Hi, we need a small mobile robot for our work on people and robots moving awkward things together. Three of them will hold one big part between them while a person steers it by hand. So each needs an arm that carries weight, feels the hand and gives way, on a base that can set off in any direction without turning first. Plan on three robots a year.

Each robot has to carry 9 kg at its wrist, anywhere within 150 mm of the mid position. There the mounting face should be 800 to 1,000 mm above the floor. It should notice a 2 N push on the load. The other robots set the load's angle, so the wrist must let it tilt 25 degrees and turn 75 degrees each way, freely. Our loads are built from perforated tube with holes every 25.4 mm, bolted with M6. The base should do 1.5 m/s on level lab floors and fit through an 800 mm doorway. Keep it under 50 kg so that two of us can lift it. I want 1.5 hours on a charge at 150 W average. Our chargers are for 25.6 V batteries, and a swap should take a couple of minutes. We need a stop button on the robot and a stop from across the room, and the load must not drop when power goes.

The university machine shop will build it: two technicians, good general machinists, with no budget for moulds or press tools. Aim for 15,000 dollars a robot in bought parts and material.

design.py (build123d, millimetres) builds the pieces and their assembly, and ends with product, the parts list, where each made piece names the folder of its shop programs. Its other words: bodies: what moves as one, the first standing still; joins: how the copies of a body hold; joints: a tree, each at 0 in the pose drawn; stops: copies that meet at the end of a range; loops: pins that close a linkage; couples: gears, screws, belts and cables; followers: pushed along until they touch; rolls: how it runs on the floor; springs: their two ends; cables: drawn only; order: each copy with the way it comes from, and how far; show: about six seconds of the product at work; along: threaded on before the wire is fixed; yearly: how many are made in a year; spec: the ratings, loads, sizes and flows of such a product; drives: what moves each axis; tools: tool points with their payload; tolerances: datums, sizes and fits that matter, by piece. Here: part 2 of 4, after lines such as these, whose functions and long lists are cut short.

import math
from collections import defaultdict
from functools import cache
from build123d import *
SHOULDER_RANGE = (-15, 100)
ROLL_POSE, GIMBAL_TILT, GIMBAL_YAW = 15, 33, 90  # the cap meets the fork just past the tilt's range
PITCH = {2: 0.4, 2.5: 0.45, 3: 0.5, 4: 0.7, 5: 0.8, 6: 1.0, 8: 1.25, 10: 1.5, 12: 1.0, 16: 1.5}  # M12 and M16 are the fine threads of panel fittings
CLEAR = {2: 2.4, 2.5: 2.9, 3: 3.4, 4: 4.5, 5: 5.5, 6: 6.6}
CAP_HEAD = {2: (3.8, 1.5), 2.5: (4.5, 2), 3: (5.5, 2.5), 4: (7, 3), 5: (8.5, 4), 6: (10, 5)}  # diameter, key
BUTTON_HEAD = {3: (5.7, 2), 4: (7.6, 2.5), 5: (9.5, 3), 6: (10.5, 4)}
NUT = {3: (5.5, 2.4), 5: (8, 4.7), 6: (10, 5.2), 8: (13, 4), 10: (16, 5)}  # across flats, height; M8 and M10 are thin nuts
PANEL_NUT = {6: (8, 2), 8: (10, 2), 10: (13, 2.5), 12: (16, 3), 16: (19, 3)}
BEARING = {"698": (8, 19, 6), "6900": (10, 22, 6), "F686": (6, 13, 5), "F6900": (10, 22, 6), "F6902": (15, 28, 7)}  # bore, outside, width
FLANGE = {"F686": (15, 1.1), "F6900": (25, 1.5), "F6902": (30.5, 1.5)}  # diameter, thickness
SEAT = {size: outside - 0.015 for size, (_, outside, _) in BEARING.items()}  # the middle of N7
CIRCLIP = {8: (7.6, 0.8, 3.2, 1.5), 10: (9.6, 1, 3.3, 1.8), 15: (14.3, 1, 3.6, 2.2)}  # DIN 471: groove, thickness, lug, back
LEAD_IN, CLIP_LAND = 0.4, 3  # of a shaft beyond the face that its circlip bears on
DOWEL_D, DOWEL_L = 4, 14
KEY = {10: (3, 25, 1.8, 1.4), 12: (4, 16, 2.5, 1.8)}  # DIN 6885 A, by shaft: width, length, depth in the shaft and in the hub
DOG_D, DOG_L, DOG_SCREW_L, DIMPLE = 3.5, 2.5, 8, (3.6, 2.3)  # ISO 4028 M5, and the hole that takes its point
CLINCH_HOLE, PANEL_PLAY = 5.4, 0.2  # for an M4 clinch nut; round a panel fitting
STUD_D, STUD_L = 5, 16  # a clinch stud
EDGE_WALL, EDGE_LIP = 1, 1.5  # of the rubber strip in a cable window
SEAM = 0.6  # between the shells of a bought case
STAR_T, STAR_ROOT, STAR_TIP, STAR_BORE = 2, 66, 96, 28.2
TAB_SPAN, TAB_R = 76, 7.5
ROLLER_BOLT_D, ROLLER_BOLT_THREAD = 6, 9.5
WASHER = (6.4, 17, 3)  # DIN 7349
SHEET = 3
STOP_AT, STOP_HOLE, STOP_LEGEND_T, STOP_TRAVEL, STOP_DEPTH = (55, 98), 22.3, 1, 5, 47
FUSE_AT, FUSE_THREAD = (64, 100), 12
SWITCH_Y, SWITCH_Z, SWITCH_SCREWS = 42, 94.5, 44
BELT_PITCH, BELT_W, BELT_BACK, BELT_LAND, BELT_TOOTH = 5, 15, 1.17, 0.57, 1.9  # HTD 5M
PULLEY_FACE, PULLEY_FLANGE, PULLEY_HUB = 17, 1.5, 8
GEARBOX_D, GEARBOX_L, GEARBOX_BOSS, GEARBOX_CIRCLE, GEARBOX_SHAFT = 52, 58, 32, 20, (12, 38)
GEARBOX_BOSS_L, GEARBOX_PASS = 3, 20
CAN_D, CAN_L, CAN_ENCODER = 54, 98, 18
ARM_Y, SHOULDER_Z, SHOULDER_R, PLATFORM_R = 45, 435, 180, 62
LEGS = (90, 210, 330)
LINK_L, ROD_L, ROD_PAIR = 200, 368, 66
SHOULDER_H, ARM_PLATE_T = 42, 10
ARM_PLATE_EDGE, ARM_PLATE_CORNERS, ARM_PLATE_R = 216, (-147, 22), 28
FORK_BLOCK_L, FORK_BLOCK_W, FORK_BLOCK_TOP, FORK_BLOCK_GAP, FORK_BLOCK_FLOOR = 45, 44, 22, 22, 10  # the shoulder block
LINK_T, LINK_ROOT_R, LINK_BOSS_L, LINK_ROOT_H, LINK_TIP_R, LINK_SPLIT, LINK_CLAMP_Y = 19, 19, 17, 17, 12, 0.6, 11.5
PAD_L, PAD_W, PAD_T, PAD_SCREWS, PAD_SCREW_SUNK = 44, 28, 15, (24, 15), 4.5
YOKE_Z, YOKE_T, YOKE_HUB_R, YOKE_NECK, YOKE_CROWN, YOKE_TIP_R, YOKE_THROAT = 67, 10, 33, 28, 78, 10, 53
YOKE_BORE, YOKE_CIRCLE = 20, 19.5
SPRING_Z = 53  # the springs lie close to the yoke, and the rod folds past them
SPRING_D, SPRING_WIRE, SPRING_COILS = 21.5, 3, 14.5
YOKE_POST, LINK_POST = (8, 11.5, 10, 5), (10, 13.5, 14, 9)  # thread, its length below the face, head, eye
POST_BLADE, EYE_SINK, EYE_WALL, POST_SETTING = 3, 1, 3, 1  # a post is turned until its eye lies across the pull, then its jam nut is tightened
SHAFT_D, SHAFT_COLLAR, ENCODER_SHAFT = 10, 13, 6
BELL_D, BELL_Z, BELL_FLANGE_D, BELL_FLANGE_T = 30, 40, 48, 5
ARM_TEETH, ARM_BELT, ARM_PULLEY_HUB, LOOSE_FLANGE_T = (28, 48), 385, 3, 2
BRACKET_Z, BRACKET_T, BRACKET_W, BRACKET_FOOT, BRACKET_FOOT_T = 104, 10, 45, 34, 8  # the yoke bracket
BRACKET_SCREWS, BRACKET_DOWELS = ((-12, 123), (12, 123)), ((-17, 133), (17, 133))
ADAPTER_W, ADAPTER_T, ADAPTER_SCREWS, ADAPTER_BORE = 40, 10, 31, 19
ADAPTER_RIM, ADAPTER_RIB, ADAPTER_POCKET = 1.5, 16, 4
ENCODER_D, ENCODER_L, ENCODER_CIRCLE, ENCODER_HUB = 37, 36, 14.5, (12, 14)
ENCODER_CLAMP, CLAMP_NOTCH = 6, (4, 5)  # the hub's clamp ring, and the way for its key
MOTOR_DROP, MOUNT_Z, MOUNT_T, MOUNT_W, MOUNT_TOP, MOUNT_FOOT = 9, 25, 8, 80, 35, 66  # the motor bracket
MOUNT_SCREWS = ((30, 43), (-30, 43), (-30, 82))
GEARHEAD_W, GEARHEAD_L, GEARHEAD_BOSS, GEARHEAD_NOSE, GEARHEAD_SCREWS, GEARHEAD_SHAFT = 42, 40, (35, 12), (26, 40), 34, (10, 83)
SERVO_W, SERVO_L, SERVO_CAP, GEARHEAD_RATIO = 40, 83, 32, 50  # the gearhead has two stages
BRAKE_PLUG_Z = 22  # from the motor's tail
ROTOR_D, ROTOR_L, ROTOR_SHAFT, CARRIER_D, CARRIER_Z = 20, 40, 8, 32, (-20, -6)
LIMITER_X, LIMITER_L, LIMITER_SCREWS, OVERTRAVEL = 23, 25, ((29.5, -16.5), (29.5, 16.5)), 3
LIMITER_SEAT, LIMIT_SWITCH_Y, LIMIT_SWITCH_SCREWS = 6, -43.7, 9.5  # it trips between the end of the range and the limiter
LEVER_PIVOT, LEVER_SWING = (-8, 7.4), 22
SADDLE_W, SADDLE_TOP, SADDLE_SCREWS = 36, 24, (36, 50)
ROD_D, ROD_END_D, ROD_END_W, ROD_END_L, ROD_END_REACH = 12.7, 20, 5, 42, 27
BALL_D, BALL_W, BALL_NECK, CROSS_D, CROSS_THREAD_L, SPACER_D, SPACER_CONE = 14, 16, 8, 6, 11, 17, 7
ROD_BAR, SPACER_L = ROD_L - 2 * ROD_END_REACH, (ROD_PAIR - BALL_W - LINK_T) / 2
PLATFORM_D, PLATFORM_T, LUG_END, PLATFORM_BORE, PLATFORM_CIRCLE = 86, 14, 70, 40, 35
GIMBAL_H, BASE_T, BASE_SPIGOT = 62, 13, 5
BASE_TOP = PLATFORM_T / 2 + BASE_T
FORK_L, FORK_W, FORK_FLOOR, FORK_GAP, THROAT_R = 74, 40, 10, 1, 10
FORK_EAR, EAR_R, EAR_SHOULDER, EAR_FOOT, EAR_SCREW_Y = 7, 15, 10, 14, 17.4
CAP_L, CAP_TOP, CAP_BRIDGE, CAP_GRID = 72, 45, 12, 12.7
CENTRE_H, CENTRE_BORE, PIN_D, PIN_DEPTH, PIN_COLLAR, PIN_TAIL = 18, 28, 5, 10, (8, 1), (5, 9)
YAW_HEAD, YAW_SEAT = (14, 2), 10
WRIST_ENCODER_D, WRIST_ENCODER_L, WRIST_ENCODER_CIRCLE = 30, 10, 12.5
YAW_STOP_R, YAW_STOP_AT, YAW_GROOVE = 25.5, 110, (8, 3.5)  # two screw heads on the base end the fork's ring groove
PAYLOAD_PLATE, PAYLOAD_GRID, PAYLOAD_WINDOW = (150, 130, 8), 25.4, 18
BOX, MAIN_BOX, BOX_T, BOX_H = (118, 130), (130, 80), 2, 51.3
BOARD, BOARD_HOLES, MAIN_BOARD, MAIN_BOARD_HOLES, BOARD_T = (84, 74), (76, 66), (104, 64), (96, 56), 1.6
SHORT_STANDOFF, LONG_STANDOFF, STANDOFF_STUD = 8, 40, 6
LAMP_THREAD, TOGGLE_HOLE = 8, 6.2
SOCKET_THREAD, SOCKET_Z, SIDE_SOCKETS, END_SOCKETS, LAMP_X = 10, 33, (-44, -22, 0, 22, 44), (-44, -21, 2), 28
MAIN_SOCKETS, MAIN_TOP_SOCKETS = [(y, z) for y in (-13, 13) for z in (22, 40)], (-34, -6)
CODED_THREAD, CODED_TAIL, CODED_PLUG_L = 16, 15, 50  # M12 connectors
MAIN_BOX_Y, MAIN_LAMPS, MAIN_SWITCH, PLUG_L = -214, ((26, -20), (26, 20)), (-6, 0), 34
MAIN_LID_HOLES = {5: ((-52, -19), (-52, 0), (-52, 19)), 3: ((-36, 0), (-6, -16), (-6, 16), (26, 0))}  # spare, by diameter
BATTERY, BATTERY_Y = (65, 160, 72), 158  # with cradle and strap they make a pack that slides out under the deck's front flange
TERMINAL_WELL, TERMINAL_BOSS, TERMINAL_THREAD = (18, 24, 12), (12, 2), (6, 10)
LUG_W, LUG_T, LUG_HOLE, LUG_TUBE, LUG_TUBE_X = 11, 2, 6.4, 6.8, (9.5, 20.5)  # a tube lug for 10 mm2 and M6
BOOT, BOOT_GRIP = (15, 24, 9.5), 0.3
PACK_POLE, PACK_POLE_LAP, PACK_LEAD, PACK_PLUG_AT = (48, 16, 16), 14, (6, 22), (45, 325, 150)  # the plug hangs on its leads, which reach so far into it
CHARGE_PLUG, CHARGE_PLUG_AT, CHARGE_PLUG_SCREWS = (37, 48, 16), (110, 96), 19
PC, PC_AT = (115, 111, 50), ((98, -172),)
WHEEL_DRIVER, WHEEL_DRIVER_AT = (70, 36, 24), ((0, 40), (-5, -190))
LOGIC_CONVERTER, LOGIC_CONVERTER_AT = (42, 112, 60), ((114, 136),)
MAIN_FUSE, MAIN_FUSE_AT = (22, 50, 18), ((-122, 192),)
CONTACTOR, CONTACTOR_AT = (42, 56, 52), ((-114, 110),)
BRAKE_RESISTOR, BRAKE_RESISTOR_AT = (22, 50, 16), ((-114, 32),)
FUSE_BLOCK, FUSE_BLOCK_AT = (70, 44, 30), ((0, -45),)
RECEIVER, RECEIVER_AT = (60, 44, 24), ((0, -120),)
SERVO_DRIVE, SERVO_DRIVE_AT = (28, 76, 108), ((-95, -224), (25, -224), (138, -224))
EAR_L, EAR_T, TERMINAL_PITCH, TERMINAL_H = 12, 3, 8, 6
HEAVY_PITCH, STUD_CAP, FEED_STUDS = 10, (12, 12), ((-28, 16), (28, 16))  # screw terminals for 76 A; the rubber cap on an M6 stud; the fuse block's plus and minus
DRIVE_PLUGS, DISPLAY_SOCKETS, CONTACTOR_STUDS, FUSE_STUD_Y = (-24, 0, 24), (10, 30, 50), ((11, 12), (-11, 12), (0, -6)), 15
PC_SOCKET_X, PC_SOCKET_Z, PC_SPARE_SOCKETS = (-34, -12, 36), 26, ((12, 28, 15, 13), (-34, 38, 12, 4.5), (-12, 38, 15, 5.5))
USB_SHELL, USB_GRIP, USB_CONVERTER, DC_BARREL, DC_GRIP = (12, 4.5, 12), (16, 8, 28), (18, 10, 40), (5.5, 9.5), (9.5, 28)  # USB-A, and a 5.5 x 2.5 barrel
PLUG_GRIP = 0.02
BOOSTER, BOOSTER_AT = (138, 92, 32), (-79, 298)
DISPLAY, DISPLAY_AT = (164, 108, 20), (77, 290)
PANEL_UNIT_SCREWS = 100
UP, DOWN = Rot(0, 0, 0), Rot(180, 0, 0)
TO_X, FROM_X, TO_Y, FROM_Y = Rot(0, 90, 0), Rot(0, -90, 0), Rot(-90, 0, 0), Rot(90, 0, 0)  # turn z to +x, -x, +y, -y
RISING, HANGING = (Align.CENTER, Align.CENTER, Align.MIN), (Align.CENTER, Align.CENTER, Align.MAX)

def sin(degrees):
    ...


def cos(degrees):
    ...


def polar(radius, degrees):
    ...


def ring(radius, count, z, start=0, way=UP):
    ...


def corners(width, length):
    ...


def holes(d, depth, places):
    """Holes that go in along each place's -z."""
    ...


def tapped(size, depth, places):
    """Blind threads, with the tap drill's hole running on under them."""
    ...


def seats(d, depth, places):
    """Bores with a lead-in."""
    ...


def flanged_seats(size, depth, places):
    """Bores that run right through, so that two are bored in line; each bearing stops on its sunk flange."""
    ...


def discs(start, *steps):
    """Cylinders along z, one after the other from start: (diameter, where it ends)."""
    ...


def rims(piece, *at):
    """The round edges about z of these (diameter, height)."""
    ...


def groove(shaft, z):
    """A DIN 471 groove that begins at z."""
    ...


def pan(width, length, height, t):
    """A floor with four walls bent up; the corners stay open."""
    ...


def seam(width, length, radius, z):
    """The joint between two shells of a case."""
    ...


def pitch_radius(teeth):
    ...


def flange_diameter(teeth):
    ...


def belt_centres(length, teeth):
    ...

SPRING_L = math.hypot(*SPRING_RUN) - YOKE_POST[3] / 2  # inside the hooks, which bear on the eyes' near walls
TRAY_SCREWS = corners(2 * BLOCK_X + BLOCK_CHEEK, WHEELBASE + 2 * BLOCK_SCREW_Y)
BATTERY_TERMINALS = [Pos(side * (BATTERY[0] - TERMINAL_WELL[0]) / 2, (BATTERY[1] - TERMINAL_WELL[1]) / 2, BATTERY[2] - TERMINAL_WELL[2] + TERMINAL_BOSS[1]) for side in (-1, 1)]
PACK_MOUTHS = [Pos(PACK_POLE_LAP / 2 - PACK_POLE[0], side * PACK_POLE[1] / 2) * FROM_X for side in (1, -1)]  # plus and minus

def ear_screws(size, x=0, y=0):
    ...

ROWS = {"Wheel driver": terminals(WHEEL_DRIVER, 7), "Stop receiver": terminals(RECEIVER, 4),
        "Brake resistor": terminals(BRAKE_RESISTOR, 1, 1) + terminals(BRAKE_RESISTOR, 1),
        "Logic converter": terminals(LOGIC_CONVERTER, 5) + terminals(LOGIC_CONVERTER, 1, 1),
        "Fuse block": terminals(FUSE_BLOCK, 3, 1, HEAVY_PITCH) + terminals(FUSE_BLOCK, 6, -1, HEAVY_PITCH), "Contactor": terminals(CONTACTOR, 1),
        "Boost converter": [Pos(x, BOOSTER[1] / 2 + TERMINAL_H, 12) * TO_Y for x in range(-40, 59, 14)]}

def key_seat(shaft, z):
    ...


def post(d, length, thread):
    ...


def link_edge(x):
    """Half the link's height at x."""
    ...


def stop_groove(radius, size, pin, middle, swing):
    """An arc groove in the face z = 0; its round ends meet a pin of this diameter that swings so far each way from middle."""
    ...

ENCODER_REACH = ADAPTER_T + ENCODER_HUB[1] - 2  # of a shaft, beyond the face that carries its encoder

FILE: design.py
@cache
def make_link_shaft():
    face = FORK_BLOCK_W / 2
    start, end = -face - ENCODER_REACH, BELL_Z + BEARING["6900"][2]
    with BuildPart() as shaft:
        discs(start, (ENCODER_SHAFT, -face - CLIP_LAND), (SHAFT_D, face), (SHAFT_COLLAR, BELL_Z), (SHAFT_D, end))
        chamfer(rims(shaft, (ENCODER_SHAFT, start), (SHAFT_D, -face - CLIP_LAND), (SHAFT_D, end)), LEAD_IN)
        groove(SHAFT_D, -face - CIRCLIP[SHAFT_D][1] - 0.1)
    return shaft.part


@cache
def make_yoke_hub():
    """Its bell runs on the end of the link shaft, its journal in the yoke bracket"""
    _, outside, width = BEARING["6900"]
    face = BRACKET_Z + BRACKET_T
    with BuildPart() as hub:
        discs(BELL_Z, (BELL_D, YOKE_Z - BELL_FLANGE_T), (BELL_FLANGE_D, YOKE_Z), (YOKE_BORE - 0.03, BRACKET_Z - 5), (SHAFT_COLLAR, face - width),
              (SHAFT_D, face + CLIP_LAND), (ENCODER_SHAFT, face + ENCODER_REACH))
        chamfer(rims(hub, (BELL_D, BELL_Z), (YOKE_BORE - 0.03, BRACKET_Z - 5), (SHAFT_D, face + CLIP_LAND), (ENCODER_SHAFT, face + ENCODER_REACH)), LEAD_IN)
        groove(SHAFT_D, face)
        seats(SEAT["6900"], width + 0.5, [Pos(0, 0, BELL_Z) * DOWN])
        holes(outside - 4, width + 4, [Pos(0, 0, BELL_Z) * DOWN])
        holes(CLEAR[4], BELL_FLANGE_T, ring(YOKE_CIRCLE, 4, YOKE_Z, 45))
    return hub.part


@cache
def make_yoke_bracket():
    _, outside, width = BEARING["6900"]
    face = BRACKET_Z + BRACKET_T
    with BuildPart() as bracket:
        with Locations((0, -SHOULDER_H, BRACKET_Z)):
            Box(BRACKET_W, SHOULDER_H + FORK_BLOCK_TOP, BRACKET_T, align=(Align.CENTER, Align.MIN, Align.MIN))
            Box(BRACKET_W, BRACKET_FOOT_T, BRACKET_FOOT, align=(Align.CENTER, Align.MIN, Align.MIN))
        holes(outside - 3, BRACKET_T, [Pos(0, 0, face)])
        seats(SEAT["6900"], width, [Pos(0, 0, face)])
        holes(3, BRACKET_T, [Pos(x, y, face) for x, y in corners(ADAPTER_SCREWS, ADAPTER_SCREWS)])
        holes(CLEAR[5], BRACKET_FOOT_T, [Pos(x, -SHOULDER_H, z) * FROM_Y for x, z in BRACKET_SCREWS])
        seats(DOWEL_D, BRACKET_FOOT_T, [Pos(x, -SHOULDER_H, z) * FROM_Y for x, z in BRACKET_DOWELS])
    return bracket.part


@cache
def make_motor_bracket():
    """x = 0 is the motor's axis; the slots in its foot tighten the belt."""
    with BuildPart() as bracket:
        with Locations((0, -SHOULDER_H, MOUNT_Z)):
            Box(MOUNT_W, SHOULDER_H - MOTOR_DROP + MOUNT_TOP, MOUNT_T, align=(Align.CENTER, Align.MIN, Align.MIN))
        left, right = -MOUNT_W / 2, MOUNT_W / 2
        with BuildSketch(Plane.XZ.offset(SHOULDER_H)):
            Polygon((left, MOUNT_Z), (right, MOUNT_Z), (right, MOUNT_Z + 28), (left + 20, MOUNT_Z + MOUNT_FOOT), (left, MOUNT_Z + MOUNT_FOOT), align=None)
            with Locations(*MOUNT_SCREWS):
                SlotCenterToCenter(5, CLEAR[5], mode=Mode.SUBTRACT)
        extrude(amount=-MOUNT_T)
        seats(GEARHEAD_BOSS[0] + 0.1, MOUNT_T, [Pos(0, -MOTOR_DROP, MOUNT_Z) * DOWN])
        holes(CLEAR[4], MOUNT_T, [Pos(x, y - MOTOR_DROP, MOUNT_Z + MOUNT_T) for x, y in corners(GEARHEAD_SCREWS, GEARHEAD_SCREWS)])
    return bracket.part


@cache
def make_encoder_adapter():
    with BuildPart() as adapter:
        with BuildSketch():
            RectangleRounded(ADAPTER_W, ADAPTER_W, 3)
        extrude(amount=ADAPTER_T)
        with BuildSketch(Plane.XY.offset(ADAPTER_T)):  # a pocket round each screw
            RectangleRounded(ADAPTER_W - 2 * ADAPTER_RIM, ADAPTER_W - 2 * ADAPTER_RIM, 3 - ADAPTER_RIM)
            Circle(ENCODER_D / 2, mode=Mode.SUBTRACT)
            Rectangle(ADAPTER_W, ADAPTER_RIB, mode=Mode.SUBTRACT)
            Rectangle(ADAPTER_RIB, ADAPTER_W, mode=Mode.SUBTRACT)
        extrude(amount=-ADAPTER_POCKET, mode=Mode.SUBTRACT)
        holes(ADAPTER_BORE, ADAPTER_T, [DOWN])
        holes(CLEAR[3], ADAPTER_T, [Pos(x, y, ADAPTER_T) for x, y in corners(ADAPTER_SCREWS, ADAPTER_SCREWS)] + ring(ENCODER_CIRCLE, 2, ADAPTER_T))
        holes(6.4, 4, ring(ENCODER_CIRCLE, 2, 0, way=DOWN))
        with Locations((0, 0, ADAPTER_T)):
            Box(CLAMP_NOTCH[0], ADAPTER_W, CLAMP_NOTCH[1], align=(Align.CENTER, Align.MIN, Align.MAX), mode=Mode.SUBTRACT)
    return adapter.part


@cache
def make_lower_limiter():
    """The link lands on its slope just past its range; it carries the limit switch."""
    stop = SHOULDER_RANGE[0] - OVERTRAVEL
    near, far = [(Rot(0, 0, stop) * Pos(x, -link_edge(x))).position for x in (LIMITER_X + 8, LIMITER_X + LIMITER_L + 7)]
    front, lip = LIMITER_X + LIMITER_L, ARM_PLATE_EDGE - SHOULDER_R + 0.5
    slope = lambda x: near.Y + (far.Y - near.Y) * (x - near.X) / (far.X - near.X)
    with BuildPart() as limiter:
        with BuildSketch():
            Polygon((LIMITER_X, -SHOULDER_H), (lip, -SHOULDER_H), (lip, -SHOULDER_H - ARM_PLATE_T), (front, -SHOULDER_H - ARM_PLATE_T),
                    (front, slope(front)), (LIMITER_X, slope(LIMITER_X)), align=None)
        extrude(amount=FORK_BLOCK_W / 2 + 2, both=True)
        holes(CLEAR[3], SHOULDER_H, [Pos(x, 0, z) * TO_Y for x, z in LIMITER_SCREWS])
        holes(6.6, SHOULDER_H - LIMITER_SEAT, [Pos(x, 0, z) * TO_Y for x, z in LIMITER_SCREWS])
        holes(1.85, 8, [Pos(front, LIMIT_SWITCH_Y, side * LIMIT_SWITCH_SCREWS / 2) * TO_X for side in (-1, 1)])
    return limiter.part


@cache
def make_upper_limiter():
    """A saddle on the link, whose heels land on the shoulder block just past the range."""
    stop = SHOULDER_RANGE[1] + OVERTRAVEL
    heel = lambda y: ((FORK_BLOCK_TOP - y * cos(stop)) / sin(stop), y)
    with BuildPart() as saddle:
        with BuildSketch():
            Polygon(heel(14), (31, 9), (66, 9), (66, 18), (56, SADDLE_TOP), heel(SADDLE_TOP), align=None)
        extrude(amount=SADDLE_W / 2, both=True)
        with BuildSketch():
            Polygon((20, 0), (70, 0), (70, link_edge(70)), (20, link_edge(20)), align=None)
        extrude(amount=LINK_T / 2 + 0.3, both=True, mode=Mode.SUBTRACT)
        holes(CLEAR[3], SADDLE_TOP, [Pos(x, SADDLE_TOP, 0) * TO_Y for x in SADDLE_SCREWS])
    return saddle.part


@cache
def make_spring():
    """It is wound shut, without initial tension.
    One coil at each end, which works as half a coil, is coned down to an open hook that passes over the wall of an eye"""
    with BuildPart() as spring:
        Cylinder(SPRING_D / 2, SPRING_L, align=RISING)
        holes(SPRING_D - 2 * SPRING_WIRE, SPRING_L, [DOWN])
    return spring.part


def post_thread_end(size):
    """Above the face that a spring post is screwed into: room for the jam nut, and for lining the eye up."""
    return NUT[size][1] + POST_SETTING


def eye_post(size, stud, head, eye, height):
    """z = 0 is the face that it is screwed into; the eye runs along x, across the pull, and is countersunk for the hooks to rock in."""
    neck, top = post_thread_end(size) + 2 * PITCH[size], height + eye / 2 + EYE_WALL
    with BuildPart() as anchor:
        discs(-stud, (size, neck), (head, top))
        chamfer(rims(anchor, (size, -stud)), 1)
        chamfer(rims(anchor, (head, top)), 0.8)
        with Locations(*[(side * (POST_BLADE + head) / 2, 0, height - eye / 2 - EYE_WALL) for side in (-1, 1)]):
            Box(head, head, top, align=RISING, mode=Mode.SUBTRACT)
        with Locations(*[Pos(side * POST_BLADE / 2, 0, height) * Rot(0, 90 * side, 0) for side in (-1, 1)]):
            CounterSinkHole(eye / 2, eye / 2 + EYE_SINK, POST_BLADE, 90)
    return anchor.part


@cache
def make_spring_post():
    return eye_post(*YOKE_POST, YOKE_Z - SPRING_Z)


@cache
def make_long_spring_post():
    """Both hooks share its eye, and stay apart up to the stop."""
    return eye_post(*LINK_POST, SPRING_Z - LINK_T / 2 - PAD_T)


@cache
def make_rod():
    return post(ROD_D, ROD_BAR, 6)


CROSS_L = ROD_PAIR + BALL_W - 0.4


@cache
def make_cross_shaft():
    with BuildPart() as shaft:
        Cylinder((CROSS_D - 0.02) / 2, CROSS_L)
        chamfer(shaft.edges().filter_by(GeomType.CIRCLE), 0.3)
        tapped(4, CROSS_THREAD_L, [Pos(0, 0, CROSS_L / 2), Pos(0, 0, -CROSS_L / 2) * DOWN])
    return shaft.part


@cache
def make_ball_spacer():
    neck = BALL_NECK / 2 + 0.5
    with BuildPart() as spacer:
        with BuildSketch(Plane.XZ):
            Polygon((0, 0), (SPACER_D / 2, 0), (SPACER_D / 2, SPACER_L - SPACER_CONE), (neck, SPACER_L - 2), (neck, SPACER_L), (0, SPACER_L), align=None)
        revolve(axis=Axis.Z)
        holes(CROSS_D + 0.1, SPACER_L, [DOWN])
    return spacer.part


# Platform and gimbal


@cache
def make_platform():
    with BuildPart() as platform:
        with BuildSketch() as outline:
            Circle(PLATFORM_D / 2)
            with PolarLocations(LUG_END / 2, 3, LEGS[0]):
                Rectangle(LUG_END, LINK_T)
            fillet([v for v in outline.vertices() if math.hypot(v.X, v.Y) < PLATFORM_D / 2 + 1 and
                    any(abs(abs(v.Y * cos(a) - v.X * sin(a)) - LINK_T / 2) < 0.01 for a in LEGS)], 4.5)
        extrude(amount=PLATFORM_T / 2, both=True)
        seats(PLATFORM_BORE, PLATFORM_T, [Pos(0, 0, PLATFORM_T / 2)])
        holes(4, PLATFORM_T, ring(PLATFORM_CIRCLE, 3, PLATFORM_T / 2, LEGS[0] + 60))
        holes(CROSS_D, LINK_T, [Rot(0, 0, azimuth) * Pos(PLATFORM_R, LINK_T / 2, 0) * TO_Y for azimuth in LEGS])
    return platform.part


BASE_FOOT = PLATFORM_T / 2 - BASE_SPIGOT
YAW_STOPS = [Pos(*polar(YAW_STOP_R, LEGS[0] + side * YAW_STOP_AT), BASE_TOP) for side in (-1, 1)]


@cache
def make_gimbal_base():
    _, outside, width = BEARING["698"]
    with BuildPart() as base:
        discs(BASE_FOOT, (PLATFORM_BORE - 0.04, PLATFORM_T / 2), (PLATFORM_D, BASE_TOP))
        chamfer(rims(base, (PLATFORM_BORE - 0.04, BASE_FOOT), (PLATFORM_D, BASE_TOP)), LEAD_IN)
        holes(outside - 2.5, BASE_TOP, [Pos(0, 0, BASE_TOP)])
        seats(SEAT["698"], width, [Pos(0, 0, BASE_TOP), Pos(0, 0, BASE_FOOT) * DOWN])
        screws = ring(PLATFORM_CIRCLE, 3, BASE_TOP, LEGS[0] + 60)
        holes(CLEAR[4], BASE_T, screws)
        holes(8, 5, screws)
        tapped(2.5, 8, ring(WRIST_ENCODER_CIRCLE, 2, BASE_FOOT, way=DOWN))
        tapped(4, 7.5, YAW_STOPS)
    return base.part


FORK_FOOT = BASE_TOP + FORK_GAP - GIMBAL_H


def clevis(length, back, thickness):
    """A U along x with its back at z = back; an ear is screwed onto the end of each leg."""
    way = math.copysign(1, back)
    with BuildPart() as piece:
        with Locations((0, 0, (back + way * EAR_FOOT) / 2)):
            Box(length, FORK_W, abs(back) - EAR_FOOT)
        with BuildSketch(Plane.XZ):
            RectangleRounded(length - 2 * FORK_EAR, 2 * (abs(back) - thickness), THROAT_R)
        extrude(amount=FORK_W, both=True, mode=Mode.SUBTRACT)
        tapped(2.5, 9, [Pos(x, y, way * EAR_FOOT) * (DOWN if way > 0 else UP) for x, y in corners(length - FORK_EAR, 2 * EAR_SCREW_Y)])
    return piece.part


@cache
def make_gimbal_fork():
    with BuildPart() as fork:
        add(clevis(FORK_L, FORK_FOOT, FORK_FLOOR))
        holes(YAW_SEAT, FORK_FLOOR, [Pos(0, 0, FORK_FOOT) * DOWN])
        add(Pos(0, 0, FORK_FOOT) * stop_groove(YAW_STOP_R, YAW_GROOVE, CAP_HEAD[4][0], 180, 180 - YAW_STOP_AT + GIMBAL_YAW), mode=Mode.SUBTRACT)
    return fork.part


@cache
def make_gimbal_cap():
    with BuildPart() as cap:
        add(clevis(CAP_L, CAP_TOP, CAP_BRIDGE))
        holes(4, CAP_BRIDGE, [Pos(0, 0, CAP_TOP) * spot for spot in GridLocations(CAP_GRID, CAP_GRID, 3, 3).locations])
    return cap.part


EAR_SCREWS = [Pos(EAR_SHOULDER, side * EAR_SCREW_Y, FORK_EAR / 2) * FROM_X for side in (-1, 1)]


@cache
def make_gimbal_ear():
    """z = 0 faces the centre block and takes the bearing's flange; the foot lies toward +x."""
    with BuildPart() as ear:
        with BuildSketch() as outline:
            Circle(EAR_R)
            split(bisect_by=Plane.YZ.offset(EAR_SHOULDER), keep=Keep.BOTTOM)
            with Locations(((EAR_SHOULDER + EAR_FOOT) / 2, 0)):
                Rectangle(EAR_FOOT - EAR_SHOULDER, FORK_W)
            fillet([v for v in outline.vertices() if abs(v.X - EAR_SHOULDER) < 0.01 and abs(v.Y) < EAR_R], 2.1)
        extrude(amount=FORK_EAR)
        flanged_seats("F686", FORK_EAR, [DOWN])
        holes(2.5, FORK_EAR, ring(WRIST_ENCODER_CIRCLE, 2, FORK_EAR, 90))
        holes(CLEAR[2.5], EAR_FOOT - EAR_SHOULDER, EAR_SCREWS)
    return ear.part


PIN_JOURNAL = PIN_COLLAR[1] + FORK_EAR
CENTRE = (FORK_L - 2 * PIN_JOURNAL, CAP_L - 2 * PIN_JOURNAL)


@cache
def make_gimbal_centre():
    with BuildPart() as centre:
        Box(*CENTRE, CENTRE_H)
        chamfer(centre.edges().filter_by(Axis.Z), 16)
        holes(CENTRE_BORE, CENTRE_H, [Pos(0, 0, CENTRE_H / 2)])
        seats(PIN_D, CENTRE[1] / 2 - PIN_D, [Pos(CENTRE[0] / 2, 0) * TO_X, Pos(-CENTRE[0] / 2, 0) * FROM_X, Pos(0, CENTRE[1] / 2) * TO_Y, Pos(0, -CENTRE[1] / 2) * FROM_Y])
    return centre.part


@cache
def make_gimbal_pin():
    """Pressed home on its collar at z = 0 before its bearing goes on; the tail turns the encoder."""
    bore, tail = BEARING["F686"][0], PIN_JOURNAL + PIN_TAIL[1]
    lead = (bore - PIN_TAIL[0]) / 2
    with BuildPart() as pin:
        discs(-PIN_DEPTH, (PIN_D + 0.02, 0), PIN_COLLAR, (bore, PIN_JOURNAL - 2 * lead), (PIN_TAIL[0], tail))
        with Locations((0, 0, PIN_JOURNAL)):
            Cone(bore / 2, PIN_TAIL[0] / 2, 2 * lead, align=HANGING)
        chamfer(rims(pin, (PIN_D + 0.02, -PIN_DEPTH), (PIN_TAIL[0], tail)), LEAD_IN)
    return pin.part


@cache
def make_yaw_shaft():
    """Pressed into the fork's floor"""
    floor, bore = BASE_TOP + FORK_GAP + FORK_FLOOR, BEARING["698"][0]
    with BuildPart() as shaft:
        discs(BASE_FOOT - PIN_TAIL[1], (PIN_TAIL[0], BASE_FOOT - 2), (bore, BASE_TOP), (YAW_SEAT + 0.04, floor), (YAW_HEAD[0], floor + YAW_HEAD[1]))
        chamfer(rims(shaft, (PIN_TAIL[0], BASE_FOOT - PIN_TAIL[1]), (bore, BASE_FOOT - 2), (YAW_SEAT + 0.04, BASE_TOP), (YAW_HEAD[0], floor + YAW_HEAD[1])), 0.3)
        groove(bore, BASE_FOOT - CIRCLIP[bore][1] - 0.1)
    return shaft.part


PAYLOAD_SCREWS = corners(2 * CAP_GRID, 2 * CAP_GRID)


@cache
def make_payload_plate():
    length, width, t = PAYLOAD_PLATE
    with BuildPart() as plate:
        with BuildSketch():
            RectangleRounded(length, width, 5)
            with Locations(*[(x * 1.5 * PAYLOAD_GRID, y * PAYLOAD_GRID * 1.5) for x in (-1, 0, 1) for y in (-1, 0, 1) if x or y]):
                Circle(PAYLOAD_WINDOW / 2, mode=Mode.SUBTRACT)
        extrude(amount=t)
        grid = GridLocations(PAYLOAD_GRID, PAYLOAD_GRID, 6, 5).locations
        holes(6, t, [Pos(0, 0, t) * spot for spot in grid if abs(spot.position.X) > 2 * PAYLOAD_GRID])
        holes(CLEAR[4], t, [Pos(x, y, t) for x, y in PAYLOAD_SCREWS])
        holes(8, 4.5, [Pos(x, y, t) for x, y in PAYLOAD_SCREWS])
    return plate.part


# Boxes and boards

BOX_SOCKETS = [Pos(BOX[0] / 2, y, SOCKET_Z) * TO_X for y in SIDE_SOCKETS] + [Pos(x, -BOX[1] / 2, SOCKET_Z) * FROM_Y for x in END_SOCKETS]
BOX_LAMP = Pos(LAMP_X, -BOX[1] / 2, SOCKET_Z) * FROM_Y
MAIN_BOX_SOCKETS = [Pos(MAIN_BOX[0] / 2, y, z) * TO_X for y, z in MAIN_SOCKETS]
CODED_SOCKETS = {use: Pos(x, -MAIN_BOX[1] / 2, SOCKET_Z) * FROM_Y for use, x in zip(("Contactor", "Stop loop"), MAIN_TOP_SOCKETS)}


@cache
def make_board_box():
    with BuildPart() as box:
        pan(*BOX, BOX_H, BOX_T)
        holes(SOCKET_THREAD + PANEL_PLAY, BOX_T, BOX_SOCKETS)
        holes(LAMP_THREAD + PANEL_PLAY, BOX_T, [BOX_LAMP])
        holes(CLEAR[3], BOX_T, [Pos(x, y, BOX_T) for x, y in corners(*BOARD_HOLES)])
    return box.part


@cache
def make_main_box():
    with BuildPart() as box:
        pan(*MAIN_BOX, BOX_H, BOX_T)
        holes(SOCKET_THREAD + PANEL_PLAY, BOX_T, MAIN_BOX_SOCKETS)
        holes(CODED_THREAD + PANEL_PLAY, BOX_T, CODED_SOCKETS.values())
        holes(CLEAR[3], BOX_T, [Pos(x, y, BOX_T) for x, y in corners(*MAIN_BOARD_HOLES)])
    return box.part

def flat(size, spacing, t):
    with BuildPart() as piece:
        with BuildSketch():
            RectangleRounded(*size, 3)
        extrude(amount=t)
        holes(CLEAR[3], t, [Pos(x, y, t) for x, y in corners(*spacing)])
    return piece.part


@cache
def make_box_lid():
    return flat(BOX, BOARD_HOLES, BOX_T)


@cache
def make_main_lid():
    with BuildPart() as lid:
        add(flat(MAIN_BOX, MAIN_BOARD_HOLES, BOX_T))
        holes(LAMP_THREAD + PANEL_PLAY, BOX_T, [Pos(x, y, BOX_T) for x, y in MAIN_LAMPS])
        holes(TOGGLE_HOLE, BOX_T, [Pos(*MAIN_SWITCH, BOX_T)])
        for d, spots in MAIN_LID_HOLES.items():
            holes(d, BOX_T, [Pos(x, y, BOX_T) for x, y in spots])
    return lid.part


@cache
def make_controller_board():
    return flat(BOARD, BOARD_HOLES, BOARD_T)


@cache
def make_main_board():
    return flat(MAIN_BOARD, MAIN_BOARD_HOLES, BOARD_T)


# Standard parts


def hexagon(across, z, height, mode=Mode.ADD):
    extrude(Pos(0, 0, z) * Face(Wire.make_polygon([polar(across / 2 / cos(30), 60 * k) for k in range(6)])), amount=height, dir=(0, 0, 1), mode=mode)


@cache
def make_cap_screw(d, length):
    head, key = CAP_HEAD[d]
    with BuildPart() as screw:
        discs(-length, (d, 0), (head, d))
        chamfer(rims(screw, (head, d)), 0.1 * d)
        hexagon(key, 0.45 * d, d, Mode.SUBTRACT)
    return screw.part


@cache
def make_button_screw(d, length):
    head, key = BUTTON_HEAD[d]
    with BuildPart() as screw:
        with BuildSketch(Plane.XZ):
            with BuildLine():
                crown = RadiusArc((0.6 * key, 0.55 * d), (head / 2, 0.08 * d), 0.62 * head)
                Polyline(crown @ 1, (head / 2, 0), (d / 2, 0), (d / 2, -length), (0, -length), (0, 0.55 * d), crown @ 0)
            make_face()
        revolve(axis=Axis.Z)
        hexagon(key, 0.2 * d, d, Mode.SUBTRACT)
    return screw.part


@cache
def make_set_screw():
    with BuildPart() as screw:
        discs(-5, (5, 0))
        hexagon(2.5, -2, 2, Mode.SUBTRACT)
    return screw.part


@cache
def make_dog_screw():
    with BuildPart() as screw:
        discs(-DOG_SCREW_L, (DOG_D, DOG_L - DOG_SCREW_L), (5, 0))
        hexagon(2.5, -2, 2, Mode.SUBTRACT)
    return screw.part


@cache
def make_tapping_screw():
    with BuildPart() as screw:
        discs(-13, (2.2, 0), (4, 1.6))
        fillet(rims(screw, (4, 1.6)), 0.8)
    return screw.part


@cache
def make_nut(d, locking=False):
    across, height = NUT[d]
    with BuildPart() as nut:
        hexagon(across, 0, height)
        if locking:
            discs(height, (across - 0.5, height + 1.5))
        holes(d, 2 * height, [DOWN])
    return nut.part


@cache
def make_clinch_nut():
    with BuildPart() as nut:
        discs(-0.9, (CLINCH_HOLE, 0), (7.9, 2))
        holes(4, 3, [Pos(0, 0, 2)])
    return nut.part


@cache
def make_panel_nut(d):
    across, height = PANEL_NUT[d]
    with BuildPart() as nut:
        hexagon(across, 0, height)
        holes(d, height, [DOWN])
    return nut.part


@cache
def make_edge_strip(window, t):
    """Round the inside of a window in a plate whose top lies on z = 0."""
    width, length, radius = window
    with BuildPart() as strip:
        for grow, top, depth, mode in ((EDGE_LIP, EDGE_WALL, EDGE_WALL, Mode.ADD), (0, 0, t, Mode.ADD), (EDGE_LIP, -t, EDGE_WALL, Mode.ADD),
                                       (-EDGE_WALL, EDGE_WALL, t + 2 * EDGE_WALL, Mode.SUBTRACT)):
            with BuildSketch(Plane.XY.offset(top)):
                RectangleRounded(width + 2 * grow, length + 2 * grow, radius + grow)
            extrude(amount=-depth, mode=mode)
    return strip.part


@cache
def make_washer():
    with BuildPart() as washer:
        discs(0, WASHER[1:])
        holes(WASHER[0], WASHER[2], [DOWN])
    return washer.part


@cache
def make_dowel(d, length):
    with BuildPart() as dowel:
        discs(0, (d, length))
        chamfer(dowel.edges().filter_by(GeomType.CIRCLE), d / 10)
    return dowel.part


@cache
def make_key(shaft):
    width, length = KEY[shaft][:2]
    with BuildPart() as key:
        with BuildSketch():
            SlotOverall(length, width)
        extrude(amount=width)
    return key.part


@cache
def make_circlip(shaft):
    bottom, t, lug, back = CIRCLIP[shaft]
    with BuildPart() as clip:
        with BuildSketch():
            with Locations((0, 0.2 * back)):
                Circle(bottom / 2 + 0.8 * back)
            with Locations((-2.6, -0.3 * bottom), (2.6, -0.3 * bottom)):
                Rectangle(2.8, bottom, align=(Align.CENTER, Align.MAX))
            Circle(bottom / 2 + lug, mode=Mode.INTERSECT)
            Circle(bottom / 2, mode=Mode.SUBTRACT)
            Rectangle(2.4, bottom + lug, align=(Align.CENTER, Align.MAX), mode=Mode.SUBTRACT)
        extrude(amount=t)
    return clip.part


@cache
def make_inner_ring(size):
    bore, outside, width = BEARING[size]
    with BuildPart() as inner:
        discs(0, (bore + 0.32 * (outside - bore), width))
        holes(bore, width, [DOWN])
    return inner.part


@cache
def make_outer_ring(size):
    bore, outside, width = BEARING[size]
    with BuildPart() as outer:
        discs(0, (outside, width))
        if size in FLANGE:
            discs(width - FLANGE[size][1], (FLANGE[size][0], width))
        holes(bore + 0.32 * (outside - bore) + 0.1, width, [DOWN])
        holes(bore + 0.75 * (outside - bore), 0.3, [DOWN, Pos(0, 0, width)])  # the shields lie below the faces
    return outer.part


@cache
def make_roller_bolt():
    shoulder = TAB_SPAN + 2 * STAR_T
    with BuildPart() as bolt:
        discs(-ROLLER_BOLT_THREAD, (5, 0), (ROLLER_BOLT_D, shoulder), (10, shoulder + 4.5))
        hexagon(3, shoulder + 2.1, 3, Mode.SUBTRACT)
    return bolt.part


@cache
def make_standoff(length):
    with BuildPart() as standoff:
        hexagon(5.5, 0, length)
        discs(-STANDOFF_STUD, (3, 0))
        holes(3, 6, [Pos(0, 0, length)])
    return standoff.part


@cache
def make_stud():
    """Its head lies flush in the sheet's far face, at z = 0."""
    with BuildPart() as stud:
        discs(0, (STUD_D, STUD_L))
        chamfer(rims(stud, (STUD_D, STUD_L)), 0.6)
    return stud.part


@cache
def make_rod_end():
    """The ball's bore lies along y, the stud along z."""
    with BuildPart() as eye:
        Cylinder(ROD_END_D / 2, ROD_END_W, rotation=(90, 0, 0))
        fillet(eye.edges().filter_by(GeomType.CIRCLE), 1)
        discs(BALL_D / 2 + 1, (ROD_END_W - 0.4, ROD_END_D / 2 + 2), (6, ROD_END_L))
        Sphere(BALL_D / 2 + 0.03, mode=Mode.SUBTRACT)
    return eye.part


@cache
def make_rod_end_ball():
    with BuildPart() as ball:
        Sphere(BALL_D / 2)
        Cylinder(BALL_NECK / 2, BALL_W)
        holes(CROSS_D, BALL_W, [Pos(0, 0, BALL_W / 2)])
    return ball.part


# Belts, motors and encoders


def pulley_body(teeth, hub, hub_d, bore):
    """The hub's end lies on z = 0, above it one flange and the teeth."""
    outside = pitch_radius(teeth) - BELT_LAND
    with BuildPart() as pulley:
        discs(0, (hub_d, hub), (flange_diameter(teeth), hub + PULLEY_FLANGE))
        with BuildSketch(Plane.XY.offset(hub + PULLEY_FLANGE)):
            Circle(outside)
            with PolarLocations(outside, teeth):
                SlotOverall(4.3, 3.2, mode=Mode.SUBTRACT)
        extrude(amount=PULLEY_FACE)
        holes(bore, hub + PULLEY_FLANGE + PULLEY_FACE, [DOWN])
    return pulley.part


@cache
def make_pulley(teeth, bore):
    top = PULLEY_HUB + PULLEY_FACE + 2 * PULLEY_FLANGE
    with BuildPart() as pulley:
        add(pulley_body(teeth, PULLEY_HUB, bore + 13, bore))
        discs(top - PULLEY_FLANGE, (flange_diameter(teeth), top))
        holes(bore, top, [DOWN])
        holes(5, bore / 2 + 7, [Pos(bore / 2 + 7, 0, PULLEY_HUB / 2) * TO_X])
        if bore in KEY:
            Box(bore / 2 + KEY[bore][3], KEY[bore][0], top, align=(Align.MAX, Align.CENTER, Align.MIN), mode=Mode.SUBTRACT)
    return pulley.part


YOKE_PULLEY_L = ARM_PULLEY_HUB + PULLEY_FLANGE + PULLEY_FACE


@cache
def make_yoke_pulley():
    with BuildPart() as pulley:
        add(pulley_body(ARM_TEETH[1], ARM_PULLEY_HUB, 56, YOKE_BORE))
        holes(4, YOKE_PULLEY_L, ring(YOKE_CIRCLE, 4, 0, 45, DOWN))
    return pulley.part


@cache
def make_belt(length, teeth):
    """The large pulley lies at the origin, the small one along x; the teeth are drawn on the free runs."""
    small, large = map(pitch_radius, teeth)
    centres = belt_centres(length, teeth)
    lean = math.degrees(math.asin((large - small) / centres))
    with BuildPart() as belt:
        with BuildSketch():
            for grow, mode in ((BELT_BACK, Mode.ADD), (-BELT_LAND, Mode.SUBTRACT)):
                with BuildLine():
                    first = CenterArc((0, 0), large + grow, 90 - lean, 180 + 2 * lean)
                    second = CenterArc((centres, 0), small + grow, lean - 90, 180 - 2 * lean)
                    Line(first @ 1, second @ 0)
                    Line(second @ 1, first @ 0)
                make_face(mode=mode)
            runs = range(3 * BELT_PITCH, int(centres * cos(lean)) - 2 * BELT_PITCH, BELT_PITCH)
            with Locations(*[Rot(0, 0, -side * lean) * Pos(x, side * (large - BELT_LAND - BELT_TOOTH / 2 + 0.4)) for side in (-1, 1) for x in runs]):
                RectangleRounded(2.8, BELT_TOOTH + 0.8, 1)
        extrude(amount=BELT_W / 2, both=True)
    return belt.part


@cache
def make_wheel_gearbox():
    with BuildPart() as gearbox:
        discs(-GEARBOX_L, (GEARBOX_D, 0), (GEARBOX_BOSS, GEARBOX_BOSS_L))
        holes(5, 10, ring(GEARBOX_CIRCLE, 4, 0, 45))
        holes(GEARBOX_SHAFT[0] + 0.1, 18, [Pos(0, 0, GEARBOX_BOSS_L)])
    return gearbox.part


MOTOR_TAIL = -GEARBOX_L - CAN_L


@cache
def make_wheel_motor():
    with BuildPart() as motor:
        discs(MOTOR_TAIL - CAN_ENCODER, (CAN_D - 10, MOTOR_TAIL), (CAN_D, -GEARBOX_L))
        fillet(rims(motor, (CAN_D, MOTOR_TAIL), (CAN_D - 10, MOTOR_TAIL - CAN_ENCODER)), 2)
    return motor.part


def motor_key(d, end):
    """Opposite the pulley's set screw."""
    return Rot(0, 0, 180) * key_seat(d, end - 1.5 - KEY[d][1] / 2)


def output_shaft(d, start, end):
    with BuildPart() as shaft:
        discs(start, (d, end))
        chamfer(rims(shaft, (d, end)), LEAD_IN)
        add(motor_key(d, end) * make_key(d), mode=Mode.SUBTRACT)
    return shaft.part


@cache
def make_wheel_motor_shaft():
    return output_shaft(GEARBOX_SHAFT[0], -15, GEARBOX_SHAFT[1])


def square_frame(width, start, end, corner):
    frame = Face(Wire.make_polygon([(Rot(0, 0, 90 * k) * Pos(width / 2, side * (width / 2 - corner), start)).position for k in range(4) for side in (-1, 1)]))
    extrude(frame, amount=end - start, dir=(0, 0, 1))


@cache
def make_gearhead():
    with BuildPart() as gearhead:
        square_frame(GEARHEAD_W, -GEARHEAD_L, 0, 1.5)
        seam(GEARHEAD_W, GEARHEAD_W, 3, 8 - GEARHEAD_L)
        holes(5, 1.5, [Rot(0, 0, turn) * Pos(0, GEARHEAD_W / 2, 15 - GEARHEAD_L) * TO_Y for turn in (-90, 0, 90)])  # plugs over the pinion's clamp
        discs(0, GEARHEAD_BOSS, GEARHEAD_NOSE)
        holes(4, 10, [Pos(x, y, 0) for x, y in corners(GEARHEAD_SCREWS, GEARHEAD_SCREWS)])
        holes(GEARHEAD_SHAFT[0] + 0.1, GEARHEAD_NOSE[1] - CARRIER_Z[1], [Pos(0, 0, GEARHEAD_NOSE[1])])
        holes(CARRIER_D + 1, GEARHEAD_L + CARRIER_Z[1], [Pos(0, 0, CARRIER_Z[1])])
    return gearhead.part


@cache
def make_gearhead_shaft():
    with BuildPart() as carrier:
        add(output_shaft(GEARHEAD_SHAFT[0], CARRIER_Z[1], GEARHEAD_SHAFT[1]))
        discs(CARRIER_Z[0], (CARRIER_D, CARRIER_Z[1]))
    return carrier.part


SERVO_TAIL, ROTOR_FRONT = -GEARHEAD_L - SERVO_L, -GEARHEAD_L - 12


@cache
def make_servo_motor():
    with BuildPart() as motor:
        square_frame(SERVO_W, SERVO_TAIL, -GEARHEAD_L, 5)
        with Locations(*[(side * SERVO_W / 2, y, SERVO_TAIL) for side in (-1, 1) for y in (-12, -8, 8, 12)]):
            Box(1.6, 2, SERVO_L, align=RISING, mode=Mode.SUBTRACT)  # grooves
        for z, length in ((BRAKE_PLUG_Z, 14), (39.5, 19)):  # plugs for brake and power, with their screws
            with Locations((0, SERVO_W / 2 + 5, SERVO_TAIL + z)):
                Box(22, 10, length)
            holes(3.5, 2, [Pos(side * 7.5, SERVO_W / 2 + 10, SERVO_TAIL + z) * TO_Y for side in (-1, 1)])
        holes(ROTOR_SHAFT + 0.1, SERVO_L, [Pos(0, 0, -GEARHEAD_L)])
        holes(ROTOR_D + 0.8, ROTOR_L, [Pos(0, 0, ROTOR_FRONT)])
    return motor.part


@cache
def make_servo_rotor():
    """With the gearhead's sun pinion at its front."""
    with BuildPart() as rotor:
        discs(SERVO_TAIL + 1, (ROTOR_SHAFT, ROTOR_FRONT - ROTOR_L + 0.1), (ROTOR_D, ROTOR_FRONT - 0.1), (ROTOR_SHAFT, CARRIER_Z[0] - 0.5))
    return rotor.part


@cache
def make_servo_encoder():
    with BuildPart() as cap:
        square_frame(SERVO_W, SERVO_TAIL - SERVO_CAP, SERVO_TAIL, 3)
        discs(SERVO_TAIL - SERVO_CAP - 1, (26, SERVO_TAIL - SERVO_CAP))
        holes(16, SERVO_CAP - 6, [Pos(x, y, SERVO_TAIL - SERVO_CAP) * DOWN for x, y in corners(SERVO_W, SERVO_W)])  # scalloped corners
        holes(4, 3, [Pos(x, y, SERVO_TAIL - SERVO_CAP) * DOWN for x, y in corners(32, 16)])  # the cap's screws
        with Locations(*[(side * SERVO_W / 2, 0, SERVO_TAIL - SERVO_CAP / 2) for side in (-1, 1)]):
            Box(2 * SEAM, 16, 20, mode=Mode.SUBTRACT)
        with Locations((0, SERVO_W / 2 + 4, SERVO_TAIL - SERVO_CAP / 2)):
            Box(18, 8, 20)
        holes(3, 2, [Pos(side * 6, SERVO_W / 2 + 8, SERVO_TAIL - SERVO_CAP / 2 - 6) * TO_Y for side in (-1, 1)])  # the plug's screws
    return cap.part


@cache
def make_shoulder_encoder():
    with BuildPart() as encoder:
        discs(0, (ENCODER_D, ENCODER_L))
        chamfer(rims(encoder, (ENCODER_D, ENCODER_L)), 1)
        holes(ENCODER_HUB[0] + 1.6, ENCODER_HUB[1] + 0.8, [DOWN])
        holes(3, 6, ring(ENCODER_CIRCLE, 2, 0, way=DOWN))
        with Locations(Pos(0, -ENCODER_D / 2 + 2, ENCODER_L - 10) * FROM_Y):
            Cylinder(4, 6, align=RISING)  # cable outlet
    return encoder.part


def encoder_hub(d, bore, start, end):
    with BuildPart() as hub:
        discs(start, (d, end))
        holes(bore, end - start, [Pos(0, 0, end)])
    return hub.part


@cache
def make_shoulder_encoder_hub():
    return encoder_hub(ENCODER_HUB[0], ENCODER_SHAFT, -ENCODER_CLAMP, ENCODER_HUB[1])


@cache
def make_wrist_encoder():
    with BuildPart() as encoder:
        discs(0, (WRIST_ENCODER_D, WRIST_ENCODER_L))
        with Locations((0, WRIST_ENCODER_D / 2, WRIST_ENCODER_L / 2 + 1)):
            Box(12, 6, 6)  # plug
        holes(10.4, WRIST_ENCODER_L, [DOWN])
        holes(16, 2.5, [DOWN])
        holes(CLEAR[2.5], WRIST_ENCODER_L, ring(WRIST_ENCODER_CIRCLE, 2, WRIST_ENCODER_L))
    return encoder.part


@cache
def make_wrist_encoder_hub():
    return encoder_hub(9, PIN_TAIL[0], 3, WRIST_ENCODER_L)


# Electric units


def cased(size, radius, lift=0):
    """A unit's case on a strip with two ears."""
    width, length, height = size
    with BuildPart() as unit:
        with BuildSketch(Plane.XY.offset(lift)):
            RectangleRounded(width, length, radius)
        extrude(amount=height - lift)
        Box(16, length + 2 * EAR_L, EAR_T, align=RISING)
        holes(CLEAR[3], EAR_T, [Pos(x, y, EAR_T) for x, y in ear_screws(size)])
    return unit.part


def wired(case, mouths, pitch=TERMINAL_PITCH):
    with BuildPart() as unit:
        add(case)
        with Locations(*mouths):
            Box(pitch - 1, pitch, 2 * TERMINAL_H, align=HANGING)
    return unit.part


PC_SOCKETS = [Pos(x, -PC[1] / 2, PC_SOCKET_Z) * FROM_Y for x in PC_SOCKET_X]  # on its rear face: two for USB and the supply's jack


@cache
def make_pc():
    width, length, height = PC
    with BuildPart() as pc:
        add(cased(PC, 12, EAR_T))
        fillet(pc.faces().sort_by(Axis.Z)[-1].edges(), 2)
        seam(width, length, 12, height - 6)
        with Locations(*PC_SOCKETS[:2]):
            Box(USB_SHELL[0], USB_SHELL[1] - PLUG_GRIP, USB_SHELL[2], align=HANGING, mode=Mode.SUBTRACT)
        holes(DC_BARREL[0] - PLUG_GRIP, DC_BARREL[1], PC_SOCKETS[2:])
        for x, z, wide, high in PC_SPARE_SOCKETS:
            with Locations(Pos(x, -length / 2, z) * FROM_Y):
                Box(wide, high, 8, align=HANGING, mode=Mode.SUBTRACT)
        with Locations(*[(width / 2, 0, z) for z in range(14, 40, 5)]):
            Box(2, 60, 2, mode=Mode.SUBTRACT)  # vents
        with Locations((0, TRAY_SCREWS[0][1] - PC_AT[0][1], 0)):
            Box(20, 14, 2 * EAR_T, mode=Mode.SUBTRACT)
    return pc.part


@cache
def make_usb_plug(grip):
    with BuildPart() as plug:
        Box(*grip, align=RISING)
        fillet(plug.edges().filter_by(Axis.Z), 2)
        Box(*USB_SHELL, align=HANGING)
    return plug.part


@cache
def make_dc_plug():
    with BuildPart() as plug:
        discs(-DC_BARREL[1], (DC_BARREL[0], 0), (DC_GRIP[0], DC_GRIP[1] - 9), (6, DC_GRIP[1]))
    return plug.part


def finned(size, radius, pitch):
    width, length, height = size
    with BuildPart() as unit:
        add(cased(size, radius))
        with Locations(*[(x * pitch, 0, height) for x in range(-int(width / 2 / pitch) + 1, int(width / 2 / pitch))]):
            Box(pitch / 2, length, 10, mode=Mode.SUBTRACT)
    return unit.part


@cache
def make_wheel_driver():
    return wired(finned(WHEEL_DRIVER, 2, 7), ROWS["Wheel driver"])


@cache
def make_logic_converter():
    return wired(finned(LOGIC_CONVERTER, 3, 6), ROWS["Logic converter"])


@cache
def make_contactor():
    with BuildPart() as contactor:
        add(cased(CONTACTOR, 8))
        with Locations(*[(x, y, CONTACTOR[2]) for x, y in CONTACTOR_STUDS]):
            Cylinder(4, TERMINAL_H, align=RISING)  # common, make and break
    return wired(contactor.part, ROWS["Contactor"])


@cache
def make_main_fuse():
    with BuildPart() as holder:
        add(cased(MAIN_FUSE, 4))
        with Locations(*[(0, side * FUSE_STUD_Y, MAIN_FUSE[2]) for side in (-1, 1)]):
            Cylinder(STUD_CAP[0] / 2, STUD_CAP[1], align=RISING)
    return holder.part


@cache
def make_brake_resistor():
    return wired(finned(BRAKE_RESISTOR, 1, 4), ROWS["Brake resistor"])


@cache
def make_fuse_block():
    with BuildPart() as block:
        add(cased(FUSE_BLOCK, 4))
        with Locations((0, 0, FUSE_BLOCK[2])):
            with GridLocations(10, 0, 6, 1):
                Box(5, 19, 8, align=RISING)
            with Locations(*FEED_STUDS):
                Cylinder(STUD_CAP[0] / 2, STUD_CAP[1], align=RISING)
    return wired(block.part, ROWS["Fuse block"], HEAVY_PITCH)


@cache
def make_stop_receiver():
    return wired(cased(RECEIVER, 4), ROWS["Stop receiver"])


@cache
def make_servo_drive():
    width, length, height = SERVO_DRIVE
    with BuildPart() as drive:
        add(cased(SERVO_DRIVE, 2))
        with Locations(*[(0, y, height) for y in DRIVE_PLUGS]):
            Box(16, 19, TERMINAL_H, align=RISING)  # plugs for supply, motor and signals
        with Locations(*[(side * width / 2, y, height / 2) for side in (-1, 1) for y in range(-28, 29, 8)]):
            Box(3, 3, height - 30, mode=Mode.SUBTRACT)
    return drive.part


def panel_unit(size, radius):
    with BuildPart() as unit:
        with BuildSketch():
            RectangleRounded(*size[:2], radius)
        extrude(amount=size[2])
        holes(4, 9, ring(PANEL_UNIT_SCREWS / 2, 2, 0, way=DOWN))
    return unit.part


@cache
def make_boost_converter():
    width, height, depth = BOOSTER
    with BuildPart() as converter:
        add(panel_unit(BOOSTER, 2))
        with Locations(*[(0, y, depth) for y in range(-28, 43, 5)]):
            Box(width, 2.5, 8, mode=Mode.SUBTRACT)
    return wired(converter.part, ROWS["Boost converter"], HEAVY_PITCH)


@cache
def make_display():
    width, height, depth = DISPLAY
    with BuildPart() as display:
        add(panel_unit(DISPLAY, 5))
        with Locations((0, 4, depth)):
            Box(width - 14, height - 26, 3, mode=Mode.SUBTRACT)
        with Locations(*[(x, -height / 2, depth / 2) for x in DISPLAY_SOCKETS]):
            Box(13, 10, 6, mode=Mode.SUBTRACT)
        with Locations(*[(x, 8 - height / 2, depth) for x in (4, 20, 36)]):
            Box(9, 3, 2)  # keys
        for z in (depth / 4, 3 * depth / 4):
            seam(width, height, 5, z)
    return display.part


@cache
def make_display_glass():
    width, height, depth = DISPLAY
    with BuildPart() as glass:
        with Locations((0, 4, depth - 1.5)):
            Box(width - 14, height - 26, 1, align=RISING)
    return glass.part


@cache
def make_battery():
    width, length, height = BATTERY
    with BuildPart() as battery:
        with BuildSketch():
            RectangleRounded(width, length, 3)
        extrude(amount=height)
        fillet(battery.faces().sort_by(Axis.Z)[0].edges(), 2)
        seam(width, length, 3, height - TERMINAL_WELL[2] - 3)
        with Locations(*[terminal * Pos(0, 0, -TERMINAL_BOSS[1]) for terminal in BATTERY_TERMINALS]):
            Box(*TERMINAL_WELL, align=RISING, mode=Mode.SUBTRACT)
            Cylinder(TERMINAL_BOSS[0] / 2, TERMINAL_BOSS[1], align=RISING)
        holes(*TERMINAL_THREAD, BATTERY_TERMINALS)
    return battery.part


@cache
def make_battery_lug():
    """Crimped on its lead, which leaves along x."""
    start, end = LUG_TUBE_X
    with BuildPart() as lug:
        with BuildSketch():
            Circle(LUG_W / 2)
            Polygon((0, -LUG_W / 2), (LUG_W / 2, -LUG_W / 2), (start + 2, -LUG_TUBE / 3), (start + 2, LUG_TUBE / 3), (LUG_W / 2, LUG_W / 2), (0, LUG_W / 2), align=None)
            Circle(LUG_HOLE / 2, mode=Mode.SUBTRACT)
        extrude(amount=LUG_T)
        with Locations(Pos(start, 0, LUG_TUBE / 2) * TO_X):
            Cylinder(LUG_TUBE / 2, end - start, align=RISING)
    return lug.part


@cache
def make_terminal_boot():
    """It covers a lug, and grips the head of its screw."""
    (width, length, height), (boss, boss_h), size = BOOT, TERMINAL_BOSS, TERMINAL_THREAD[0]
    with BuildPart() as boot:
        for across, top, mode in ((width, height, Mode.ADD), (boss + 0.4, LUG_T, Mode.SUBTRACT)):
            with BuildSketch(Plane.XY.offset(-boss_h)):
                Circle(across / 2)
                Rectangle(length, across, align=(Align.MIN, Align.CENTER))
            extrude(amount=boss_h + top, mode=mode)
        fillet(boot.faces().sort_by(Axis.Z)[-1].edges(), 2)
        with Locations((LUG_TUBE_X[0] - 1, 0, 0)):
            Box(length, LUG_TUBE + 0.6, LUG_TUBE + 0.3, align=(Align.MIN, Align.CENTER, Align.MIN), mode=Mode.SUBTRACT)
        holes(CAP_HEAD[size][0] - BOOT_GRIP, size, [Pos(0, 0, LUG_T + size)])
    return boot.part


@cache
def make_pack_plug():
    """Two poles side by side. The leads enter from -x; the nose laps over that of its mate, which is turned over."""
    length, width, height = PACK_POLE
    with BuildPart() as plug:
        with Locations(*[(PACK_POLE_LAP / 2, side * width / 2, 0) for side in (-1, 1)]):
            Box(length, width, height, align=(Align.MAX, Align.CENTER, Align.CENTER))
        chamfer(plug.edges().filter_by(Axis.X), 1)
        Box(PACK_POLE_LAP, 2 * width, height, align=HANGING, mode=Mode.SUBTRACT)
        with Locations(*[(-length / 2, y, z) for y, z in corners(width, height)]):
            Box(length / 2, width / 2, 2, mode=Mode.SUBTRACT)  # finger grips
        holes(PACK_LEAD[0] + 0.4, PACK_LEAD[1], PACK_MOUTHS)
    return plug.part


@cache
def make_charge_plug():
    """The leads enter along -y."""
    width, length, height = CHARGE_PLUG
    with BuildPart() as plug:
        Box(width, length, height, align=RISING)
        chamfer(plug.edges().filter_by(Axis.Y), 1.5)
        with Locations(*[(side * 8.5, length / 2, height / 2) for side in (-1, 1)]):
            Box(14, 32, 10, mode=Mode.SUBTRACT)
        holes(CLEAR[3], height, ring(CHARGE_PLUG_SCREWS / 2, 2, height))
    return plug.part


@cache
def make_battery_switch():
    with BuildPart() as switch:
        with BuildSketch() as outline:
            Rectangle(64, 64)
            chamfer(outline.vertices(), 14)
        extrude(amount=26)
        chamfer(switch.faces().sort_by(Axis.Z)[-1].edges(), 3)
        with Locations((17, -17, 26)):
            Cylinder(3, 1.5, align=RISING)  # pilot lamp
        holes(12.1, 8, [Pos(0, 0, 26)])
        holes(16.1, 2.1, [Pos(0, 0, 20.1)])
        holes(4, 9, ring(SWITCH_SCREWS / 2, 2, 0, 90, DOWN))
    return switch.part


@cache
def make_battery_switch_knob():
    with BuildPart() as knob:
        discs(18, (16, 20), (12, 26.3), (26, 29))
        with Locations((0, 0, 29)):
            Box(26, 8, 9, align=RISING)
    return knob.part


@cache
def make_stop_body():
    with BuildPart() as body:
        discs(-13, (22, 0), (29.5, 11))
        fillet(rims(body, (29.5, 11)), 1.2)
        holes(18.2, STOP_TRAVEL + 3, [Pos(0, 0, 11)])
    return body.part


@cache
def make_stop_head():
    with BuildPart() as head:
        discs(STOP_TRAVEL + 3, (18, 20), (40, 34))
        fillet(rims(head, (40, 34)), 6)
    return head.part


@cache
def make_stop_contacts():
    """The contact block on its ring nut."""
    with BuildPart() as contacts:
        discs(-14, (29, -SHEET - STOP_LEGEND_T))
        holes(22, 14, [UP])
        with Locations((0, 0, -14)):
            Box(29.5, 29.5, 5, align=HANGING)
            Box(20, 38, STOP_DEPTH - 14, align=HANGING)
    return contacts.part


@cache
def make_stop_legend():
    with BuildPart() as legend:
        discs(-STOP_LEGEND_T, (58, 0))
        holes(STOP_HOLE, STOP_LEGEND_T, [UP])
    return legend.part


@cache
def make_fuse_holder():
    with BuildPart() as holder:
        discs(-30, (10.5, -8), (FUSE_THREAD, 0), (16, 3), (13, 14))
        chamfer(rims(holder, (13, 14)), 1)
    return holder.part


@cache
def make_limit_switch():
    """Its side lies on z = 0; the holes lie along x, the lever rises along y."""
    with BuildPart() as switch:
        with Locations((0, 2.2, 0)):
            Box(19.8, 10.2, 6.4, align=RISING)
        with Locations(LEVER_PIVOT):
            Cylinder(1, 6.4, align=RISING)
            Cylinder(0.55, 6.4, align=RISING, mode=Mode.SUBTRACT)
        with Locations((*LEVER_PIVOT, 3.2)):
            Box(2.4, 2.4, 3.8, mode=Mode.SUBTRACT)
        holes(2.4, 6.4, ring(LIMIT_SWITCH_SCREWS / 2, 2, 6.4))
    return switch.part


@cache
def make_limit_switch_lever():
    """Its hump is free at 15.5 over the holes and trips at 10.7, give or take 0.8; on the limiter the link holds it at 9.6."""
    back = [LEVER_PIVOT, (4.5, 12.8), (6.5, 15.2), (8.3, 14.2)]
    with BuildPart() as lever:
        with BuildSketch(Plane.XY.offset(1.4)):
            Polygon(*back, *[(x, y + 0.3) for x, y in back[::-1]], align=None)
        extrude(amount=3.6)
        with Locations(LEVER_PIVOT):
            Cylinder(0.5, 6.4, align=RISING)
    return lever.part
